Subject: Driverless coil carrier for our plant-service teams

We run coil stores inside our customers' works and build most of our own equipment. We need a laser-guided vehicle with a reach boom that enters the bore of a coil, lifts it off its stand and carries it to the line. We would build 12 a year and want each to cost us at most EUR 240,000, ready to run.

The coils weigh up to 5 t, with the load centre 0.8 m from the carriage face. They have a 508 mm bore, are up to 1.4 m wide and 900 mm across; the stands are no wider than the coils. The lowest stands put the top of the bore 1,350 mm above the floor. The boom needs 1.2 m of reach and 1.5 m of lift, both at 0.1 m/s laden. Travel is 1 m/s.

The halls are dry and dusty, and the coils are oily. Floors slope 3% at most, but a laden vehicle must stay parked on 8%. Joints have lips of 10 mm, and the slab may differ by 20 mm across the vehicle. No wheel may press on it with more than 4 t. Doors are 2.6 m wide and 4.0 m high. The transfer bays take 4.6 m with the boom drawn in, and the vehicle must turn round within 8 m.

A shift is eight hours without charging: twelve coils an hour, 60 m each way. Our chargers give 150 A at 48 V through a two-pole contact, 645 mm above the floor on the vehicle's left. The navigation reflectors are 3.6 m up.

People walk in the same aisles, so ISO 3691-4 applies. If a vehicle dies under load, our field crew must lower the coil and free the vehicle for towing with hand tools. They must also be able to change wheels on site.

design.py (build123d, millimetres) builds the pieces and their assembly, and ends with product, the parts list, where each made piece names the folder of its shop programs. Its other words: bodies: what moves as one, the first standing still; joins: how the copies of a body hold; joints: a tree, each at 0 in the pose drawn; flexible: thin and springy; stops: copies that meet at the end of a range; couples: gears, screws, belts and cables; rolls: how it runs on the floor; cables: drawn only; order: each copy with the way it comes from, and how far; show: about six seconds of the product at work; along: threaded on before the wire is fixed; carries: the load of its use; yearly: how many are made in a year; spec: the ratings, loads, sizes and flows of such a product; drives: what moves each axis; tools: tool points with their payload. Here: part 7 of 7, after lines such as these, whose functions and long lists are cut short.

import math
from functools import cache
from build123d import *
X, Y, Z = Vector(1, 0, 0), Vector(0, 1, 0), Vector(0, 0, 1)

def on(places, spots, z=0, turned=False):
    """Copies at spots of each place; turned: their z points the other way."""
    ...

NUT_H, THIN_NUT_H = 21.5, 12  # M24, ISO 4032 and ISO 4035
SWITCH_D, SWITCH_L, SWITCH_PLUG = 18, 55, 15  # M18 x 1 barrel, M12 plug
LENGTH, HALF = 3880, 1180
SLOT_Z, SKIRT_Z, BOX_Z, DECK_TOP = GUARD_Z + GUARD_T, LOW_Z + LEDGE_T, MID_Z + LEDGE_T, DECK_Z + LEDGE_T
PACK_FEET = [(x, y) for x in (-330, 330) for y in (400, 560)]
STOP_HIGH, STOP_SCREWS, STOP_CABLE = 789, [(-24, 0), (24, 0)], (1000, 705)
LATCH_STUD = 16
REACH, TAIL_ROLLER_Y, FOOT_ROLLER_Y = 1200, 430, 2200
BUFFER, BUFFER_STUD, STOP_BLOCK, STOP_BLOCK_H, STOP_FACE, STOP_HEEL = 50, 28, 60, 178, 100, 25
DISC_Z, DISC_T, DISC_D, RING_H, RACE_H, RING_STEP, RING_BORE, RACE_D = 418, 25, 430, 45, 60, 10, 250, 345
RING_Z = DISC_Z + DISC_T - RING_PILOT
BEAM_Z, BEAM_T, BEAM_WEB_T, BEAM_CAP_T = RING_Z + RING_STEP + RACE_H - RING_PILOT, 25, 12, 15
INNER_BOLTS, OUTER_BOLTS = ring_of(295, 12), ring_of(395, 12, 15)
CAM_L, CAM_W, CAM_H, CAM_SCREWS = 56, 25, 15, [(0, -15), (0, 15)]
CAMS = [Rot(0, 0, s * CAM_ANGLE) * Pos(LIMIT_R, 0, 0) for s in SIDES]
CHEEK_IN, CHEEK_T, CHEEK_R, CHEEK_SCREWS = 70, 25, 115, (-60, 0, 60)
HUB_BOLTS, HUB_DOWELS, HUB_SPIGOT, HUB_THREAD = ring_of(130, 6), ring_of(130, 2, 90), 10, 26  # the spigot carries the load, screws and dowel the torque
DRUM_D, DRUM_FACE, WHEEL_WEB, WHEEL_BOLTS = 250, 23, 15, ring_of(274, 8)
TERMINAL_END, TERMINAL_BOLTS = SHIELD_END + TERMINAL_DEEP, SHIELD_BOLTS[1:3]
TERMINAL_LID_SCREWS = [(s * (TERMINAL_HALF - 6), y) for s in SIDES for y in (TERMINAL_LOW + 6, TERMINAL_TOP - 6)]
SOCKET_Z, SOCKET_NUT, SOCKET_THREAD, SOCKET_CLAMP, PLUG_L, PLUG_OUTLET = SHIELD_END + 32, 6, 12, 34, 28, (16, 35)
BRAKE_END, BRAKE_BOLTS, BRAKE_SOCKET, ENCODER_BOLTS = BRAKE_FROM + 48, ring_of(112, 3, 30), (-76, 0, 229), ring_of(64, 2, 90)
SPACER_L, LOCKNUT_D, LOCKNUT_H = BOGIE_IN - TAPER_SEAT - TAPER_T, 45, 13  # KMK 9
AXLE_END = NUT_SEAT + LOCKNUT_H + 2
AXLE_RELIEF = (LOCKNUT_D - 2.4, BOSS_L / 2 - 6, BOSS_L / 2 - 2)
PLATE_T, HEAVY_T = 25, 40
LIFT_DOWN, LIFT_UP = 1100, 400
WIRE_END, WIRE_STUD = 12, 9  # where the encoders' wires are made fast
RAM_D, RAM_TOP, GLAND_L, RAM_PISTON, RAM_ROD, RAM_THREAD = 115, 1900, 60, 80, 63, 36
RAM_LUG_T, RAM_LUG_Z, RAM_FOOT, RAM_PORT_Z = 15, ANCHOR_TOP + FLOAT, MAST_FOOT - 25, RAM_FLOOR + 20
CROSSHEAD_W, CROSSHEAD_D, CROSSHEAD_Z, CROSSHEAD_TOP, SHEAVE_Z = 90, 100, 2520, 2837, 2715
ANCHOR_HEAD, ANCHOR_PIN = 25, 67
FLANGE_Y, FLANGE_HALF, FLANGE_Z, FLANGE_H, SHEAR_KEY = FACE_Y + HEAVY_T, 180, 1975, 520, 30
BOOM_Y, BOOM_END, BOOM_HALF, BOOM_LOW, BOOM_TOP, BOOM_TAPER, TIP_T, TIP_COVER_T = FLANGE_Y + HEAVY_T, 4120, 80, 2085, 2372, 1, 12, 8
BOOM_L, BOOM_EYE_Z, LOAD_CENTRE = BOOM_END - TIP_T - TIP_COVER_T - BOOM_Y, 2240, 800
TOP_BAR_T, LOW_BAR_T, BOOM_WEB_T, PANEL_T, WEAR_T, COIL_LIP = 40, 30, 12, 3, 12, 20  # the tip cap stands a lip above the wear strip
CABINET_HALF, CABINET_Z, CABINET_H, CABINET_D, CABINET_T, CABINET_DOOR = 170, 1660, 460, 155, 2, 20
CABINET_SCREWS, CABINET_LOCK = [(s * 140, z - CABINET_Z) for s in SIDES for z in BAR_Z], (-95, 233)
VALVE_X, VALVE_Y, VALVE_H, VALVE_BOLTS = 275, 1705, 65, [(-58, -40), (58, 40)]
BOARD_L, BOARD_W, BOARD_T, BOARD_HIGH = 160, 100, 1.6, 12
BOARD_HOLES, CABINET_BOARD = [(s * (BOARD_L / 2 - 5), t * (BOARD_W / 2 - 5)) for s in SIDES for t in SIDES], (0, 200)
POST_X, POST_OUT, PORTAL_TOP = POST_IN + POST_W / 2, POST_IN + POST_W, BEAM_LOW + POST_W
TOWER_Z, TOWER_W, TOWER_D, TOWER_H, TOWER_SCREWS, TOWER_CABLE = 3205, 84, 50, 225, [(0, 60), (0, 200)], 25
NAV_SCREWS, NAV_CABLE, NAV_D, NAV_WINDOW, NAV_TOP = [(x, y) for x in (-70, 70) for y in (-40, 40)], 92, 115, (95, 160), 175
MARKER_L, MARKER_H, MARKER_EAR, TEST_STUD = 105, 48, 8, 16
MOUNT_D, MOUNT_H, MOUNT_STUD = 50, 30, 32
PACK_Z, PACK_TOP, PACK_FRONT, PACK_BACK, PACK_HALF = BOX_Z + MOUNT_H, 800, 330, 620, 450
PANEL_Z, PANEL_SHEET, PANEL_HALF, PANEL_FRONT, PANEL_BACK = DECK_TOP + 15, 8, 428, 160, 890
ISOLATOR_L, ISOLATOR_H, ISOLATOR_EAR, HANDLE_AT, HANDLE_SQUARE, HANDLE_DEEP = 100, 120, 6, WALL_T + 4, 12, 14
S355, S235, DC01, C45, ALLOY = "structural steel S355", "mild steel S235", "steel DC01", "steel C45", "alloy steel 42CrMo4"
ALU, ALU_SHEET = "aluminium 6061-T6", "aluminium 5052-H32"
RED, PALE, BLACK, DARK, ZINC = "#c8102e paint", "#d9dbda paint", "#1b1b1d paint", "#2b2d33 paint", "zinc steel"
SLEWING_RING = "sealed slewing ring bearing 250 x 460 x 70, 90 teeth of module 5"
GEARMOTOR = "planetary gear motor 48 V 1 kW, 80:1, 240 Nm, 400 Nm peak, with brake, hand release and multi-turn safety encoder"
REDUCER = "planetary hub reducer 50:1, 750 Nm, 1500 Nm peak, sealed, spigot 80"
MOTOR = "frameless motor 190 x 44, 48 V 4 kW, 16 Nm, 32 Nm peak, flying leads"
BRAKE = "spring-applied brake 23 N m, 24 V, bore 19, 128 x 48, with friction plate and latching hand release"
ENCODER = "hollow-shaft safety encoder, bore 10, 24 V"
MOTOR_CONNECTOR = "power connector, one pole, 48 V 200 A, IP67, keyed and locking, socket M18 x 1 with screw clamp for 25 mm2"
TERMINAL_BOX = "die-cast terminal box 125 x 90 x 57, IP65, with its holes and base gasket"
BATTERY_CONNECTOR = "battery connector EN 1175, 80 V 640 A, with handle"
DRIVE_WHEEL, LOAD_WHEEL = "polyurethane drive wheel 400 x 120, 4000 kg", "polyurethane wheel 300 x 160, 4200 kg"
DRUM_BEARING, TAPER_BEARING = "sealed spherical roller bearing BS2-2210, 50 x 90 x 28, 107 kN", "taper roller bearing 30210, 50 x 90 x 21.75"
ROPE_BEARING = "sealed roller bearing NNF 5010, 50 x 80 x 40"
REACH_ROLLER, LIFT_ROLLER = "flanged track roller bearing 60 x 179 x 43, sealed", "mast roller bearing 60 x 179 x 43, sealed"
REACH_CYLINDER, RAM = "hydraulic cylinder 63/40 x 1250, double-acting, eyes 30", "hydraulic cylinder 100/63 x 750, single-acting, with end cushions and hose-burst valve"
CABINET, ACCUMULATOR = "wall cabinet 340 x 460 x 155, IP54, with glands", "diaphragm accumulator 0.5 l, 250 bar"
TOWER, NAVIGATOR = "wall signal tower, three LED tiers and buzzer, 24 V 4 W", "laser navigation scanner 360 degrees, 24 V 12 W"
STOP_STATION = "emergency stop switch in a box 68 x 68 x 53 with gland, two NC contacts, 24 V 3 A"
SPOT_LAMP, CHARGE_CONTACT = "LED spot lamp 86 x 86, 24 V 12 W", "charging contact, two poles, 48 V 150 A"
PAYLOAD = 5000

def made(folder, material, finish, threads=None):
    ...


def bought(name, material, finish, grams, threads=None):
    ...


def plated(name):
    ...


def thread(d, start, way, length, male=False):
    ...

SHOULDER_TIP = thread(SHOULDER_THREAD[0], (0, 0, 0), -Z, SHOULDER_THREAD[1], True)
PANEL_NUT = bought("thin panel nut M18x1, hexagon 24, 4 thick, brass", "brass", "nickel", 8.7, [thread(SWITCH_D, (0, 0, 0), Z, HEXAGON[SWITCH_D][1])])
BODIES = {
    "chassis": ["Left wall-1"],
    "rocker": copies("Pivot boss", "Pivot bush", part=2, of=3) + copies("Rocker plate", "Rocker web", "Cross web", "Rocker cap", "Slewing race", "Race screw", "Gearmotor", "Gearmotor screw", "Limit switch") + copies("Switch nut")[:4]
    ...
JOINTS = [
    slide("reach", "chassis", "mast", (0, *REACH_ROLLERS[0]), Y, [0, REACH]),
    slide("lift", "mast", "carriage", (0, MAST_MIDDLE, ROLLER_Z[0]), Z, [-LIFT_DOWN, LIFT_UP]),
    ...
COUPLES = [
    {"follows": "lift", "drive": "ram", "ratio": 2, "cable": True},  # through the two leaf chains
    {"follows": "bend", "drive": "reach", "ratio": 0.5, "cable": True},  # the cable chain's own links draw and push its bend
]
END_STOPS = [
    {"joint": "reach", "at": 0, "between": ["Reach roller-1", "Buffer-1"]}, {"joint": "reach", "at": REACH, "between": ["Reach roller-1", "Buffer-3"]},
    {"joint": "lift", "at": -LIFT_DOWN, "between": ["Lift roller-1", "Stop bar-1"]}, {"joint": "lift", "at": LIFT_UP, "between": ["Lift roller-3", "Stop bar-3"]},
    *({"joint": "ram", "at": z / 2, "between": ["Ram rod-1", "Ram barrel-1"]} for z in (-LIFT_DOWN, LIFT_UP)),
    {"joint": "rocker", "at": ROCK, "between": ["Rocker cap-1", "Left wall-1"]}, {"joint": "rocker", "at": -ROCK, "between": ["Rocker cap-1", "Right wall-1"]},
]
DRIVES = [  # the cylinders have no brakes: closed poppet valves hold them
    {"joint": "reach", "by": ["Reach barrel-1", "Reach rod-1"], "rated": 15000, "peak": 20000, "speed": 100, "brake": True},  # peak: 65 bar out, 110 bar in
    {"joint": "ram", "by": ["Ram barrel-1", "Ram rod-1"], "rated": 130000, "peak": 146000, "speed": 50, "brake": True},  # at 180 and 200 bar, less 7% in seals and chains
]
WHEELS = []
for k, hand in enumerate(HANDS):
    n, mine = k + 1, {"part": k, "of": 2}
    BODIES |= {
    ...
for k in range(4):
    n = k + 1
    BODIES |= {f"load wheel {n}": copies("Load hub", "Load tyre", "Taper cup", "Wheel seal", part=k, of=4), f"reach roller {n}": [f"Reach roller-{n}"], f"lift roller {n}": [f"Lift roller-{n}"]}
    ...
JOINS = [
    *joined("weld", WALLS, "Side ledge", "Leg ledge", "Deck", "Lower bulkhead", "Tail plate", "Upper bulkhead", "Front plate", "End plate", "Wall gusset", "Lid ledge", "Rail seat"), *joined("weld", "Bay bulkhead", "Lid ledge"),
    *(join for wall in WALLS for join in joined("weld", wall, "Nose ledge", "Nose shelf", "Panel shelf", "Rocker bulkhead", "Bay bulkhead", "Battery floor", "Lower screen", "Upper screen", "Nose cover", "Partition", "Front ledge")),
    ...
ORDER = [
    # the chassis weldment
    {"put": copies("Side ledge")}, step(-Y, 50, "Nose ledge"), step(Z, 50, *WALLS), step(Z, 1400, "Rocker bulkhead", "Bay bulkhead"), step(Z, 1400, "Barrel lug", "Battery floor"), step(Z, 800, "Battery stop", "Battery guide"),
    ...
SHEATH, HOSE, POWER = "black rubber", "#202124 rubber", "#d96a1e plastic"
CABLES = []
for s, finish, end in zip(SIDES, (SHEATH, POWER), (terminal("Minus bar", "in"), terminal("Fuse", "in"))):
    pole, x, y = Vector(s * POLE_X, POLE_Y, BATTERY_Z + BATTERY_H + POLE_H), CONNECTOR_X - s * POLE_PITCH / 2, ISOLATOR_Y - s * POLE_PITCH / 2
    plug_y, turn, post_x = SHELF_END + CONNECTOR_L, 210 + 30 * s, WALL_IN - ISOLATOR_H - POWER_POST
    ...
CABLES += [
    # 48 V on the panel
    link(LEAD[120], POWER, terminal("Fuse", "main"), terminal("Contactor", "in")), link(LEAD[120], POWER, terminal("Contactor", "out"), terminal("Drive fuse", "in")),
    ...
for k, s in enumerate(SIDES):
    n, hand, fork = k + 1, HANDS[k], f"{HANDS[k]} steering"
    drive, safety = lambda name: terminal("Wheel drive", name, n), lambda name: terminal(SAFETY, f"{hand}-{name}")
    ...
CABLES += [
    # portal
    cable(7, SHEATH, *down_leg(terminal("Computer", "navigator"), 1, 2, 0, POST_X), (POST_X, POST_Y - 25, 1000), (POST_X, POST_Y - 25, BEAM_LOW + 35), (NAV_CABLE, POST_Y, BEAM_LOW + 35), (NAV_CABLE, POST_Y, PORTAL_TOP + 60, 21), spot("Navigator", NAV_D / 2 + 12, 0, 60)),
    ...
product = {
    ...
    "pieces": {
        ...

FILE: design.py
        "Battery lid": made("battery_lid", S355, RED),
        "Lid screw": plated("ISO7380 M8x12"),
        "Nose web": made("nose_web", DC01, BLACK),
        "Corner web": made("corner_web", DC01, BLACK),
        "Tail web": made("tail_web", DC01, BLACK),
        "Web screw": {"bought": "ISO7380 M6x12", "finish": "blackened steel"},
        "Front door": made("front_door", DC01, PALE),
        "Middle door": made("middle_door", DC01, PALE),
        "Rear door": made("rear_door", DC01, PALE),
        "Nose door": made("nose_door", DC01, PALE),
        "Door latch": bought("compression latch 30 x 78, flat handle, M8 draw screw", "zinc", "black plastic", 70, [thread(8, (0, 0, 0), -Z, LATCH_STUD, True)]),
        "Door pin": bought("slotted spring pin ISO 8752 6 x 24", "spring steel", ZINC, 3.1),
        "Skirt post": made("skirt_post", "stainless steel 304", "stainless steel"),
        "Post shim": bought("shim rings 13 x 37, a pack 3 thick, stainless", "stainless steel", "stainless steel", 22),
        "Post bolt": {"bought": "ISO4017 M12x40"},
        "Post screw": plated("ISO4762 M12x40"),
        "Left front tread": made("left_front_tread", ALU_SHEET, "aluminium"),
        "Right front tread": made("right_front_tread", ALU_SHEET, "aluminium"),
        "Left rear tread": made("left_rear_tread", ALU_SHEET, "aluminium"),
        "Right rear tread": made("right_rear_tread", ALU_SHEET, "aluminium"),
        "Tread screw": plated("ISO7380 M8x20"),
        "Lower louvre frame": made("lower_louvre_frame", ALU_SHEET, "aluminium"),
        "Lower slat carrier": made("lower_slat_carrier", ALU_SHEET, "aluminium"),
        "Upper louvre frame": made("upper_louvre_frame", ALU_SHEET, "aluminium"),
        "Upper slat carrier": made("upper_slat_carrier", ALU_SHEET, "aluminium"),
        "Slat": made("slat", "aluminium 6063-T6", "aluminium"),
        "Louvre screw": plated("ISO7380 M6x12"),
        "Lower rail": made("lower_rail", C45, BLACK),
        "Upper rail": made("upper_rail", C45, BLACK),
        "Rail shim": made("rail_shim", S235, ZINC),
        "Rail washer": {"bought": "ISO7089 M20"},
        "Rail bolt": {"bought": "ISO4017 M20x60"},
        "Rail seat": made("rail_seat", S355, RED),
        "Leg rail": made("leg_rail", C45, BLACK),
        "Leg rail bolt": {"bought": "ISO4017 M20x90"},
        "Reach stop": made("reach_stop", S355, ZINC),
        "Reach stop screw": plated("ISO4762 M16x80"),
        "Stop dowel": {"bought": "ISO2338 10x40"},
        "Buffer": bought("polyurethane buffer 50 x 50, M10 stud", "TPU", "black plastic", 140, [thread(10, (0, 0, 0), -Z, BUFFER_STUD, True)]),
        "Pin sleeve": made("pin_sleeve", S355, RED),
        "Pivot boss": made("pivot_boss", S355, DARK),
        "Pivot bush": bought("flanged bronze bush 70 x 80 x 65, graphite plugs", "phosphor bronze", "bronze", 750),
        "Pivot pin": made("pivot_pin", ALLOY, "steel"),
        "Keeper": made("keeper", S355, ZINC),
        "Keeper screw": plated("ISO4762 M10x30"),
        "Rocker plate": made("rocker_plate", S355, DARK),
        "Rocker web": made("rocker_web", S355, DARK),
        "Cross web": made("cross_web", S355, DARK),
        "Rocker cap": made("rocker_cap", S355, DARK),
        "Fork disc": made("fork_disc", S355, DARK),
        "Inner cheek": made("inner_cheek", S355, DARK),
        "Outer cheek": made("outer_cheek", S355, DARK),
        "Slewing gear": bought(SLEWING_RING, "steel", "steel", 19000, [*(thread(12, (x, y, 0), Z, 30) for x, y in OUTER_BOLTS), *(thread(8, screw.position, -Z, 14) for screw in on(CAMS, CAM_SCREWS, RING_H))]),
        "Slewing race": bought(SLEWING_RING, "steel", "steel", 20000, [thread(12, (x, y, RING_STEP), Z, RACE_H) for x, y in INNER_BOLTS]),
        "Race screw": plated("ISO4762 M12x50"),
        "Gear screw": plated("ISO4762 M12x45"),
        "Fork screw": plated("ISO4762 M12x45"),
        "Fork dowel": {"bought": "ISO2338 10x40"},
        "Pull-out dowel": bought("dowel pin ISO 8735 10 x 40, with M6 thread for pulling", "steel", "steel", 22),
        "Dowel cover": made("dowel_cover", S235, ZINC),
        "Disc bush": bought("split rubber grommet for five cables, slot 72 x 20, 25 mm wall", "rubber", "black rubber", 35) | {"flexible": True},
        "Gearmotor": bought(GEARMOTOR, "steel", "black paint", 13000),
        "Gearmotor shaft": bought(GEARMOTOR, "steel", "steel", 1800, [thread(12, (0, 0, RING_Z + 1 - BEAM_Z - BEAM_T), Z, 28)]),
        "Gearmotor screw": plated("ISO4762 M10x35"),
        "Pinion": made("pinion", ALLOY, "steel"),
        "End washer": made("end_washer", S355, ZINC),
        "Pinion screw": plated("ISO4762 M12x30"),
        "Limit switch": bought("inductive sensor M18 x 1, flush, 24 V, 5 mm, M12 plug", "brass", "nickel", 60, [thread(SWITCH_D, (0, 0, 0), Z, SWITCH_L, True)]),
        "Stop cam": made("stop_cam", S355, ZINC),
        "Cam screw": plated("ISO10642 M8x25"),
        "Motor plate": made("motor_plate", S355, DARK),
        "Bearing plate": made("bearing_plate", S355, DARK),
        "Reducer carrier": bought(REDUCER, "steel", "steel", 11000, [thread(12, (x, y, CHEEK_IN), -Z, HUB_THREAD) for x, y in HUB_BOLTS]),
        "Reducer drum": bought(REDUCER, "steel", "dark grey paint", 22000, [thread(12, (x, y, DRUM_FACE), Z, 17) for x, y in WHEEL_BOLTS]),
        "Reducer input": bought(REDUCER, "steel", "steel", 1000),
        "Hub screw": plated("ISO4762 M12x35"),
        "Hub dowel": bought("hardened dowel pin 10 m6 x 40, steel, ISO 8734", "hardened steel, 60 HRC", "ground steel", 24.7),
        "Drive rim": bought(DRIVE_WHEEL, "steel", "dark grey paint", 21000),
        "Drive tyre": bought(DRIVE_WHEEL, "TPU", "#a8651e plastic", 5000),
        "Wheel screw": plated("ISO4762 M12x30"),
        "Motor housing": made("motor_housing", ALU, "aluminium"),
        "End shield": made("end_shield", ALU, "aluminium"),
        "Motor shaft": made("motor_shaft", ALLOY, "steel"),
        "Motor screw": plated("ISO4762 M8x110"),
        "Shield screw": plated("ISO4762 M6x25"),
        "Motor socket": bought(MOTOR_CONNECTOR, "brass", "nickel", 70, [thread(SWITCH_D, (0, 0, 0), -Z, SOCKET_THREAD, True)]),
        "Socket nut": PANEL_NUT,
        "Terminal box": bought(TERMINAL_BOX, "aluminium", "aluminium", 330, [thread(4, (x, y, TERMINAL_END), -Z, 12) for x, y in TERMINAL_LID_SCREWS]),
        "Terminal lid": bought("lid of terminal box 125 x 90, with gasket", "aluminium", "aluminium", 90),
        "Terminal box screw": plated("ISO4762 M6x30"),
        "Terminal lid screw": plated("ISO4762 M4x12"),
        "Motor plug": bought(MOTOR_CONNECTOR, "PA6-GF30", POWER, 45),
        "Stator": bought(MOTOR, "steel", "copper", 7000),
        "Rotor": bought(MOTOR, "steel", "steel", 3100),
        "Key": bought("parallel key DIN6885 A 6 x 6 x 25, steel C45", "steel", "steel", 7),
        "Motor bearing inner": {"bought": "BEARING 6205"},
        "Motor bearing outer": {"bought": "BEARING 6205"},
        "Wave washer": bought("wave spring washer for bearing 6205, 51.6 x 43.5 x 0.6, 100 N", "spring steel", "steel", 2.85) | {"flexible": True},
        "Drum bearing inner": bought(DRUM_BEARING, "steel", "steel", 280),
        "Drum bearing outer": bought(DRUM_BEARING, "steel", "steel", 420),
        "Brake": bought(BRAKE, "steel", ZINC, 2600, [thread(4, (x, y, BRAKE_END), -Z, 10) for x, y in ENCODER_BOLTS]),
        "Brake disc": bought(BRAKE, "steel", "steel", 400),
        "Friction plate": bought(BRAKE, "steel", "steel", 155),
        "Brake screw": plated("ISO4762 M6x65"),
        "Retainer": made("retainer", S235, ZINC),
        "Retainer screw": plated("ISO7380 M6x16"),
        "Encoder": bought(ENCODER, "aluminium", "black paint", 100),
        "Encoder hub": bought(ENCODER, "steel", "steel", 30),
        "Encoder screw": plated("ISO4762 M4x10"),
        "Load hub": bought(LOAD_WHEEL, "cast iron", "dark grey paint", 26000),
        "Load tyre": bought(LOAD_WHEEL, "TPU", "#a8651e plastic", 4200),
        "Taper cup": bought(TAPER_BEARING, "steel", "steel", 190),
        "Taper cone": bought(TAPER_BEARING, "steel", "steel", 350),
        "Wheel seal": bought("shaft seal 65 x 90 x 8, NBR", "rubber NBR", "black rubber", 35),
        "Wheel spacer": made("wheel_spacer", C45, "steel"),
        "Setting sleeve": made("setting_sleeve", C45, "steel"),
        "Load axle": made("load_axle", ALLOY, "steel", [thread(LOCKNUT_D, (0, 0, AXLE_END), -Z, AXLE_END - AXLE_RELIEF[2], True)]),
        "Axle keeper": made("axle_keeper", S355, DARK),
        "Locknut": bought("slotted nut KMK 9, M45 x 1.5, with locking screws", "steel", "blackened steel", 150, [thread(LOCKNUT_D, (0, 0, 0), Z, LOCKNUT_H)]),
        "Upright": made("upright", S355, DARK),
        "Foot plate": made("foot_plate", S355, DARK),
        "Mast tie": made("mast_tie", S355, DARK),
        "Anchor plate": made("anchor_plate", S355, DARK),
        "Head ring": made("head_ring", S355, DARK),
        "Head gusset": made("head_gusset", S355, DARK),
        "Trolley plate": made("trolley_plate", S355, DARK),
        "Brace": made("brace", S355, DARK),
        "Cross plate": made("cross_plate", S355, DARK),
        "Carriage side": made("carriage_side", S355, DARK),
        "Face plate": made("face_plate", S355, DARK),
        "Carriage anchor": made("carriage_anchor", S355, DARK),
        "Boom flange": made("boom_flange", S355, DARK),
        "Boom web": made("boom_web", S355, DARK),
        "Tip cap": made("tip_cap", S355, DARK),
        "Head web": made("head_web", S355, DARK),
        "Rod lug": made("rod_lug", S355, DARK),
        "Stop bar": made("stop_bar", S355, DARK),
        "Stop bar screw": {"bought": "ISO4762 M16x50", "finish": "blackened steel"},
        "Reach stub": made("reach_stub", S355, DARK),
        "Lift stub": made("lift_stub", S355, DARK),
        "Reach roller core": bought(REACH_ROLLER, "steel", "steel", 1200),
        "Reach roller": bought(REACH_ROLLER, "steel", "steel", 7000),
        "Lift roller core": bought(LIFT_ROLLER, "steel", "steel", 1200),
        "Lift roller": bought(LIFT_ROLLER, "steel", "steel", 5500),
        "Roller clip": bought("circlip DIN 471 for shaft 60", "spring steel", "blackened steel", 13) | {"flexible": True},
        "Thrust pad": made("thrust_pad", "phosphor bronze", "bronze"),
        "Pad shim": bought("shim ring 25 x 35 x 2, steel, DIN 988", "steel", "steel", 7.4),
        "Reach barrel": bought(REACH_CYLINDER, "steel", "black paint", 20000),
        "Reach rod": bought(REACH_CYLINDER, "steel", "chrome", 14500),
        "Clevis pin": made("clevis_pin", ALLOY, "steel"),
        "Clevis clip": bought("circlip DIN 471 for shaft 30", "spring steel", "blackened steel", 3) | {"flexible": True},
        "Shim": bought("shim ring 30 x 42 x 1, steel, DIN 988", "steel", "steel", 5.3),
        "Ram barrel": bought(RAM, "steel", "black paint", 40000, [thread(12, (0, 0, RAM_FOOT), Z, 28)]),
        "Ram rod": bought(RAM, "steel", "chrome", 27000, [thread(RAM_THREAD, (0, 0, CROSSHEAD_Z), Z, 45, True)]),
        "Ram screw": bought("shoulder screw 16 x 25, M12, ISO 7379, 12.9", "steel", "blackened steel", 88, [SHOULDER_TIP]),
        "Ram washer": made("end_washer", S355, ZINC),
        "Ram foot screw": plated("ISO4762 M12x45"),
        "Crosshead": made("crosshead", C45, DARK),
        "Sheave axle": made("sheave_axle", ALLOY, "steel"),
        "Sheave": made("sheave", C45, "blackened steel"),
        "Sheave bearing inner": bought(ROPE_BEARING, "steel", "steel", 270),
        "Sheave bearing outer": bought(ROPE_BEARING, "steel", "steel", 480),
        "Inner spacer": made("inner_spacer", C45, "steel"),
        "Outer spacer": made("outer_spacer", C45, "steel"),
        "Sheave clip": bought("circlip DIN 471 for shaft 50", "spring steel", "blackened steel", 10) | {"flexible": True},
        "Bore clip": bought("bore circlip DIN 472 80 x 2.5", "spring steel", "blackened steel", 28) | {"flexible": True},
        "Chain": bought("leaf chain BL1066, pitch 31.75, 302 kN, 67 links", "steel", "blackened steel", 11000),
        "Chain anchor": bought("chain anchor M24 for BL1066, with its pin", "steel", "blackened steel", 1350, [thread(24, (0, 0, ANCHOR_HEAD - 5), -Z, ANCHOR_HEAD + HEAVY_T + NUT_H + 7, True)]),
        "Anchor nut": {"bought": "ISO4032 M24"},
        "Anchor locknut": {"bought": "ISO4035 M24"},
        "Chain guard": made("chain_guard", ALU, "aluminium"),
        "Guard screw": plated("ISO4762 M8x30"),
        "Flag": made("flag", S235, ZINC),
        "Flag screw": plated("ISO7380 M6x16"),
        "Shear key": made("shear_key", S355, DARK),
        "Boom washer": {"bought": "ISO7089 M24"},
        "Boom bolt": {"bought": "ISO4017 M24x80"},
        "Top bar": made("top_bar", S355, DARK),
        "Low bar": made("low_bar", S355, DARK),
        "Wear strip": made("wear_strip", "TPU", "#d5d8da plastic"),
        "Wear screw": {"bought": "ISO10642 M8x25"},
        "Boom panel": made("boom_panel", DC01, PALE),
        "Panel screw": plated("ISO7380 M6x12"),
        "Tip sensor": bought("photoelectric sensor M18 x 1, 24 V, diffuse, M12 plug", "brass", "nickel", 60, [thread(SWITCH_D, (0, 0, 0), Z, SWITCH_L, True)]),
        "Tip cover": made("tip_cover", S355, DARK),
        "Tip screw": {"bought": "ISO10642 M8x20", "finish": "blackened steel"},
        "Load sensor": bought("laser distance sensor M18 x 1, 24 V, 2 m, output 0 to 10 V, M12 plug", "brass", "nickel", 60, [thread(SWITCH_D, (0, 0, 0), Z, SWITCH_L, True)]),
        "Sensor nut": PANEL_NUT,
        "Slim rail": made("slim_rail", ALU, "aluminium"),
        "Slim rail screw": plated("ISO4762 M12x60"),
        "Slim rail guide": bought("shoulder screw 16 x 50, M12, ISO 7379, 12.9", "steel", "blackened steel", 127, [SHOULDER_TIP]),
        "Cabinet bar": made("cabinet_bar", S235, ZINC),
        "Bar screw": plated("ISO7380 M8x20"),
        "Cabinet": bought(CABINET, "steel", PALE, 6500, [thread(8, (*CABINET_LOCK, CABINET_D - CABINET_T), -Z, 14), *(thread(3, (CABINET_BOARD[0] + x, CABINET_BOARD[1] + y, CABINET_T + BOARD_HIGH), -Z, 10) for x, y in BOARD_HOLES)]),
        "Cabinet door": bought("door of wall cabinet 340 x 460", "steel", PALE, 2500),
        "Cabinet screw": plated("ISO7380 M6x8"),
        "Cabinet lock": bought("cabinet lock 28 x 36, M8 draw screw", "zinc", "black plastic", 40, [thread(8, (0, 0, 0), -Z, 14, True)]),
        "Valve shelf": made("valve_shelf", S235, ZINC),
        "Valve screw": plated("ISO4762 M8x16"),
        "Valve block": bought("manifold with proportional poppet valve and screw-in manual override, 24 V 30 W, 250 bar, 40 l/min", "aluminium", "aluminium", 3200, [thread(18, (0, 0, VALVE_H), -Z, 16), *(thread(8, (x, y, 0), Z, 16) for x, y in VALVE_BOLTS)]),
        "Accumulator": bought(ACCUMULATOR, "steel", "black paint", 2200, [thread(18, (0, 0, 0), -Z, 12, True), thread(16, (0, 0, 140), Z, 18, True)]),
        "Pressure sensor": bought("pressure transducer 250 bar, 24 V, output 0 to 10 V, M12 plug", "stainless steel", "stainless steel", 130, [thread(18, (0, 0, 0), -Z, 12, True)]),
        "Charging cap": bought("cap of the gas valve, M16", "PP", "#c8102e plastic", 20, [thread(16, (0, 0, 0), Z, 20)]),
        "Accumulator clamp": bought("band clamp 116 for an accumulator, with stay", "steel", ZINC, 160),
        "Clamp screw": plated("ISO7380 M6x8"),
        "Reference plate": made("reference_plate", S235, ZINC),
        "Reference screw": plated("ISO7380 M6x16"),
        "Reference sensor": bought("photoelectric sensor M18 x 1, 24 V, diffuse, M12 plug", "brass", "nickel", 60, [thread(SWITCH_D, (0, 0, 0), Z, SWITCH_L, True)]),
        "Home switch": bought("photoelectric sensor M18 x 1, 24 V, diffuse, M12 plug", "brass", "nickel", 60, [thread(SWITCH_D, (0, 0, 0), Z, SWITCH_L, True)]),
        "Winder": bought("draw-wire safety encoder 3 m, 24 V, CANopen Safety", "aluminium", "aluminium", 900),
        "Winder screw": plated("ISO4762 M5x16"),
        "Wire end": bought("wire end of a draw-wire encoder, M6 stud", "steel", ZINC, 6, [thread(6, (0, 0, 0), -Z, WIRE_STUD, True)]),
        "Switch nut": PANEL_NUT,
        "Post": made("post", S355, BLACK),
        "Beam": made("beam", S355, BLACK),
        "Post pad": made("post_pad", S355, BLACK),
        "Beam cap": made("beam_cap", S355, BLACK),
        "Portal cheek": made("portal_cheek", S355, BLACK),
        "Rear cheek": made("rear_cheek", S355, BLACK),
        "Portal washer": {"bought": "ISO7089 M16"},
        "Portal bolt": {"bought": "ISO4017 M16x45"},
        "Cheek screw": plated("ISO7380 M8x16"),
        "Lamp bracket": made("lamp_bracket", DC01, "#b4b8bd paint"),
        "Lamp bracket screw": plated("ISO7380 M6x16"),
        "Lamp bracket top screw": plated("ISO7380 M5x8"),
        "Tower": bought(TOWER, "ABS", "white plastic", 350, [thread(4, (x, y, 0), Z, 10) for x, y in TOWER_SCREWS]),
        "Tower screw": plated("ISO4762 M4x10"),
        "Red lens": bought(TOWER, "PC", "#7a1420 plastic", 10),
        "Amber lens": bought(TOWER, "PC", "#c9741a plastic", 10),
        "Clear lens": bought(TOWER, "PC", "#cfd3d6 plastic", 10),
        "Navigator": bought(NAVIGATOR, "aluminium", "#25303f paint", 2300),
        "Navigator window": bought(NAVIGATOR, "PC", "#b0183c plastic", 70),
        "Navigator screw": plated("ISO7380 M6x12"),
        "Aerial": bought("dome aerial 2.4 and 5 GHz, M18 x 1 stud", "ASA", "white plastic", 70, [thread(SWITCH_D, (0, 0, 0), -Z, 12, True)]),
        "Camera": bought("camera 24 V 3 W with hood, M6 stud", "aluminium", "black paint", 150, [thread(6, (0, 0, 0), -Z, 10, True)]),
        "Tray": made("tray", S235, ZINC),
        "Tray holder": made("tray_holder", S355, ZINC),
        "Holder bolt": {"bought": "ISO4017 M10x25"},
        "Tray screw": plated("ISO7380 M6x10"),
        "Chain guide": made("chain_guide", S235, ZINC),
        "Drag arm": made("drag_arm", S235, ZINC),
        "Arm screw": plated("ISO4762 M8x20"),
        "Drag chain": bought("cable chain 110 x 50, radius 100, 34 links", "PA6-GF30", "black plastic", 3500),
        "Drag end": bought("end bracket of cable chain 110 x 50", "PA6-GF30", "black plastic", 120),
        "Moving end screw": plated("ISO7380 M6x10"),
        "Fixed end screw": plated("ISO7380 M6x16"),
        "Fixed end nut": {"bought": "ISO7040 M6"},
        "Basket": bought("wire mesh cable tray 100 x 50 with wall clips", "steel", ZINC, 700),
        "Basket screw": plated("ISO7380 M6x12"),
        "Scanner": bought("safety laser scanner 275 degrees, 24 V 5 W, two OSSD", "aluminium", "black paint", 900),
        "Scanner screw": plated("ISO4762 M6x20"),
        "Stop hanger": made("stop_hanger", S235, ZINC),
        "Hanger screw": plated("ISO7380 M6x16"),
        "Stop box": bought(STOP_STATION, "PC", "#f2cc0c plastic", 130, [thread(4, (x, y, 0), Z, 10) for x, y in STOP_SCREWS]),
        "Stop button": bought(STOP_STATION, "PC", "#c8102e plastic", 40),
        "Stop box screw": plated("ISO4762 M4x14"),
        "Tail stop screw": plated("ISO4762 M4x20"),
        "Marker": bought("amber LED lamp 105 x 48, 24 V 2 W", "PC", "#c9741a plastic", 80),
        "Marker screw": plated("ISO7380 M4x16"),
        "Spot lamp": bought(SPOT_LAMP, "aluminium", "black paint", 550),
        "Spot lens": bought(SPOT_LAMP, "PC", "#cfd3d6 plastic", 40),
        "Spot screw": plated("ISO4762 M4x16"),
        "Fan": bought("axial fan 120 x 120 x 38, 24 V 6 W, 185 m3/h, with finger guard", "PBT-GF30", "black plastic", 300),
        "Fan screw": plated("ISO4762 M4x45"),
        "Fan filter": bought("filter cassette 152 x 120 x 8 for a 120 mm fan, with washable mat", "PA6", "black plastic", 70),
        "Filter screw": plated("ISO7380 M4x12"),
        "Charge block": bought(CHARGE_CONTACT, "PA6-GF30", "#55504c plastic", 600),
        "Charge plate": bought(CHARGE_CONTACT, "copper", "#8f7f6d paint", 250),
        "Charge screw": plated("ISO4762 M6x20"),
        "Charge guide": made("charge_guide", ALU, "aluminium"),
        "Guide screw": plated("ISO7380 M6x30"),
        "Test point": bought("hydraulic test coupling M10 with cap, 400 bar", "brass", "brass", 70, [thread(10, (0, 0, 0), -Z, TEST_STUD, True)]),
        "Test point nut": {"bought": "ISO4032 M10"},
        "Key switch": bought("selector switch, off, automatic and manual, 24 V 4 A, M18 x 1", "PA6", "#c8102e plastic", 60, [thread(SWITCH_D, (0, 0, 0), -Z, 35, True)]),
        "Reset button": bought("push button, one NO contact, 24 V 1 A, M18 x 1", "PA6", "#1f5fae plastic", 30, [thread(SWITCH_D, (0, 0, 0), -Z, 35, True)]),
        "Pendant socket": bought("panel socket for a hand pendant, 12 poles, 24 V, IP67, M18 x 1, with cap", "brass", "nickel", 70, [thread(SWITCH_D, (0, 0, 0), -Z, 35, True)]),
        "Sensor stand": made("sensor_stand", S235, ZINC),
        "Stand rib": made("stand_rib", S235, ZINC),
        "Stand screw": {"bought": "ISO4017 M10x20"},
        "Photo eye": bought("photoelectric sensor 50 x 50 x 20 on a swivel bracket, 24 V, background suppressed beyond 0.9 m", "ABS", "black plastic", 90, [thread(5, (0, 0, 0), Z, 12)]),
        "Eye screw": plated("ISO4762 M5x12"),
        "Battery": bought("lead traction battery 48 V 625 Ah, 5 PzS, DIN 43531", "steel", "dark grey paint", 856000),
        "Power pack": bought("hydraulic power pack 48 V 11 kW, 25 l/min, relief 200 bar, 25 l tank, with hand pump, reach valve with override, its holding valves and reliefs 65 and 110 bar", "steel", "dark grey paint", 110000, [thread(10, (x, y, PACK_Z), Z, 14) for x, y in PACK_FEET]),
        "Pack mount": bought("rubber mount 50 x 30, two M10 studs", "rubber NR", "black rubber", 130, [thread(10, (0, 0, 0), -Z, MOUNT_STUD, True), thread(10, (0, 0, MOUNT_H), Z, 12, True)]),
        "Mount nut": {"bought": "ISO4032 M10"},
        "Control panel": made("control_panel", ALU_SHEET, "aluminium"),
        "Panel standoff": bought("hexagon standoff M6 x 15, male and female", "steel", ZINC, 10, [thread(6, (0, 0, 0), -Z, 10, True), thread(6, (0, 0, PANEL_Z - DECK_TOP), -Z, 11)]),
        "Control panel screw": plated("ISO4762 M6x16"),
        "Wheel drive": bought("traction and steering drive 48 V, 250 A and 70 A peak, CANopen, key input for its logic, brake outputs, safe torque off, safe encoder output", "aluminium", "aluminium", 3000),
        "Pump inverter": bought("pump inverter 48 V, 350 A peak, CANopen, key input for its logic, safe torque off", "aluminium", "aluminium", 2800),
        "Converter": bought("DC/DC converter 48 V to 24 V, 20 A, fused outputs", "aluminium", "aluminium", 1300),
        "Contactor": bought("sealed contactor 48 V 600 A, coil 24 V, mirror contact", "PA6", "black plastic", 1200),
        "Charging contactor": bought("sealed contactor, two poles, 48 V 200 A, coil 24 V", "PA6", "black plastic", 900),
        "Fuse": bought("fuses 500 A, 160 A, 16 A and 16 A in a covered holder, 80 V", "PA6", "black plastic", 550),
        "Drive fuse": bought("fuses 200 A, 315 A and 200 A in a covered holder, 80 V", "PA6", "black plastic", 550),
        "Minus bar": bought("covered bus bar 600 A, six studs", "PA6", "black plastic", 500),
        "Isolator": bought("battery isolator switch, two poles, 48 V 630 A", "PA6", "black plastic", 2000, [thread(5, (0, 0, -HANDLE_AT - HANDLE_DEEP), Z, 12)]),
        "Isolator screw": plated("ISO4762 M6x20"),
        "Isolator handle": bought("handle for a 12 mm square shaft", "PA6-GF30", "#c8102e plastic", 70),
        "Handle screw": plated("ISO4762 M5x12"),
        "Battery socket": bought(BATTERY_CONNECTOR, "PA6-GF30", "black plastic", 700),
        "Battery plug": bought(BATTERY_CONNECTOR, "PA6-GF30", "black plastic", 1000),
        "Socket screw": plated("ISO4762 M6x14"),
        "Computer": bought("vehicle computer 24 V 30 W, CAN and Ethernet", "aluminium", "aluminium", 1900),
        "Safety controller": bought("safety controller 24 V 10 W, PL e, with motion monitor, CANopen Safety and relay outputs of 4 A", "PA6", "#f2cc0c plastic", 900),
        "Radio": bought("WLAN client 24 V 5 W", "aluminium", "dark grey paint", 350),
        "Precharge unit": bought("precharge unit 48 V: relay 10 A with coil 24 V, resistor 10 ohm 100 W, three key outputs", "aluminium", "aluminium", 450),
        "Brake relay": bought("safety relay 24 V, two channels, force-guided contacts 6 A, PL e, with feedback", "PA6", "#f2cc0c plastic", 300),
        "Terminal strip": bought("rail with 36 plug-in spring terminals, 24 V 10 A, bridged by potential", "PA6", "grey plastic", 320),
        "Bus splitter": bought("passive CAN splitter 24 V, four M12 ports, with terminator", "PA6", "black plastic", 150),
        "Unit screw": plated("ISO4762 M5x12"),
        "Lid grommet": bought("push-in rubber grommet for a 16 mm hole, bore 11, 10 mm wall", "rubber", "black rubber", 2.5) | {"flexible": True},
        "Partition bush": bought("push-in rubber grommet for a 16 mm hole, bore 11, 10 mm wall", "rubber", "black rubber", 2.5) | {"flexible": True},
        "Deck grommet": bought("push-in rubber grommet for a 16 mm hole, bore 11, 5 mm wall", "rubber", "black rubber", 1.7) | {"flexible": True},
        "Beam grommet": bought("push-in rubber grommet for a 16 mm hole, bore 11, 8 mm wall", "rubber", "black rubber", 2) | {"flexible": True},
        "Plate bush": bought("push-in rubber grommet for a 16 mm hole, bore 11, 12 mm wall", "rubber", "black rubber", 3) | {"flexible": True},

        "Edge trim": bought("rubber edge trim for a 25 mm plate, 520 long", "rubber", "black rubber", 55) | {"flexible": True},
        "Ledge bush": bought("push-in rubber grommet for a 24 mm hole, bore 17, 20 mm wall", "rubber", "black rubber", 8) | {"flexible": True},
        "Board": made("board", "FR4", "green plastic"),
        "Board standoff": bought("hexagon standoff M3 x 12, male and female", "brass", "brass", 3, [thread(3, (0, 0, 0), -Z, 6, True), thread(3, (0, 0, BOARD_HIGH), -Z, 9)]),
        "Board screw": plated("ISO4762 M3x8"),
    },
    "bodies": BODIES,
    "joins": JOINS,
    "joints": JOINTS,
    "couples": COUPLES,
    "stops": END_STOPS,
    "drives": DRIVES,
    "tools": [{"on": "Wear strip-1", "at": [0, FLANGE_Y + LOAD_CENTRE, BOOM_TOP + WEAR_T], "payload_kg": PAYLOAD}],
    "carries": [{"on": ["Wear strip-1"], "newtons": round(9.81 * PAYLOAD)}],
    # Rated for floors that slope 3% at most (parking laden on 8% waits for stronger brakes: these have almost no reserve there), and for coils on stands that bring the top of the bore to 1350 or more.
    "rolls": {"along": [0, 1, 0], "wheels": WHEELS},
    # 48 V, battery 625 Ah, through a 640 A connector, a two-pole 630 A isolator, a 500 A fuse and a sealed 600 A contactor, in 120 mm2:
    #   two wheel drives, each on 200 A and 70 mm2 (traction motor 170 A peak in 3 x 25 mm2, steering motor 45 A peak, their brakes,
    #   encoders and limit switches), and the pump inverter on 315 A and 95 mm2 (270 A at the relief's pressure, motor in 3 x 70 mm2).
    #   Travel draws 430 A at most. While the pump runs the drives are held to creep, 60 A each: 480 A at most in all.
    # 48 V, 16 A from ahead of the contactor, through the precharge unit: the key inputs of all three inverters, so that their logic,
    #   encoders and bus stay alive through a stop, and, by its relay, 10 ohm to their DC links. These (30 mF) take 4.8 A at first and
    #   stand at 95% after 0.9 s; only then does the safety controller close the contactor. A stop opens the relay too.
    # 48 V, 150 A from the charging contact through a two-pole contactor and a 160 A fuse to the battery, in 35 mm2: both plates are
    #   dead except at the charger.
    # 24 V, 20 A from the converter, behind a 16 A fuse, never switched: computer (navigation scanner, camera), radio (aerials),
    #   safety controller, fans, chassis board, mast board. Neither pole is joined to the frame.
    # Drives' bus, CANopen: computer, left wheel drive, pump inverter, right wheel drive. Set-points go out; speeds and angles come back.
    # Boards' bus: computer, safety controller and both boards, each on its own port of the splitter; each board passes it on to its
    #   draw-wire encoder. The bus cable to the mast has no supply core.
    # Safety controller: five scanners, four stop buttons, the key switch (off, automatic, manual), the reset button, the pendant's
    #   socket (stop, enabling and jog contacts), the contactor's mirror contact, the brake relay's feedback, each wheel's speed and
    #   steering angle, and reach and lift over the boards' bus in; it switches the scanners' fields and limits the speed by them.
    #   Main contactor, precharge relay, the drives' torque-off, the brake relay and the valve supplies of both boards out.
    # Brakes, 24 V 1.7 A each: from a drive's brake output through two force-guided contacts of the brake relay, one in each lead.
    # Chassis board, 4 A: through the terminal strip the charging contactor, spot lamp, left and right amber lamps, three tower tiers
    #   and the towers' buzzers; two reach coils on its switched valve supply; home switch, deck sensor.
    # Mast board, 1 A, fed through the cable chain: reference, load, tip and pressure sensor; raising and lowering valve, 2.5 A, on
    #   its switched valve supply. The pressure weighs the load: lifting stops above 5.25 t, and lowering when the chains go slack.
    # Oil, 25 l/min: pump, left valve, hose-burst valve, ram (160 bar under the payload); ram, right valve, tank. The reach valve
    #   feeds both ends of its cylinder. All three valves have a manual override.
    "cables": CABLES,
    "order": ORDER,
    "show": [
        {"move": {"roll": 1200, "ram": -LIFT_DOWN / 2}, "seconds": 1.5},
        {"move": {"reach": REACH}, "seconds": 1},
        {"move": {"ram": LIFT_UP / 2}, "seconds": 1.2},
        {"move": {"reach": 0, "ram": 0}, "seconds": 1},
        {"move": {"roll": 0}, "seconds": 1},
        {"move": {"left steering": 60, "right steering": 40}, "seconds": 0.7},
    ],
    "spec": {"size": [2 * HALF, BOOM_END, PORTAL_TOP + NAV_TOP], "grams": 8000000, "volts": 48},
}
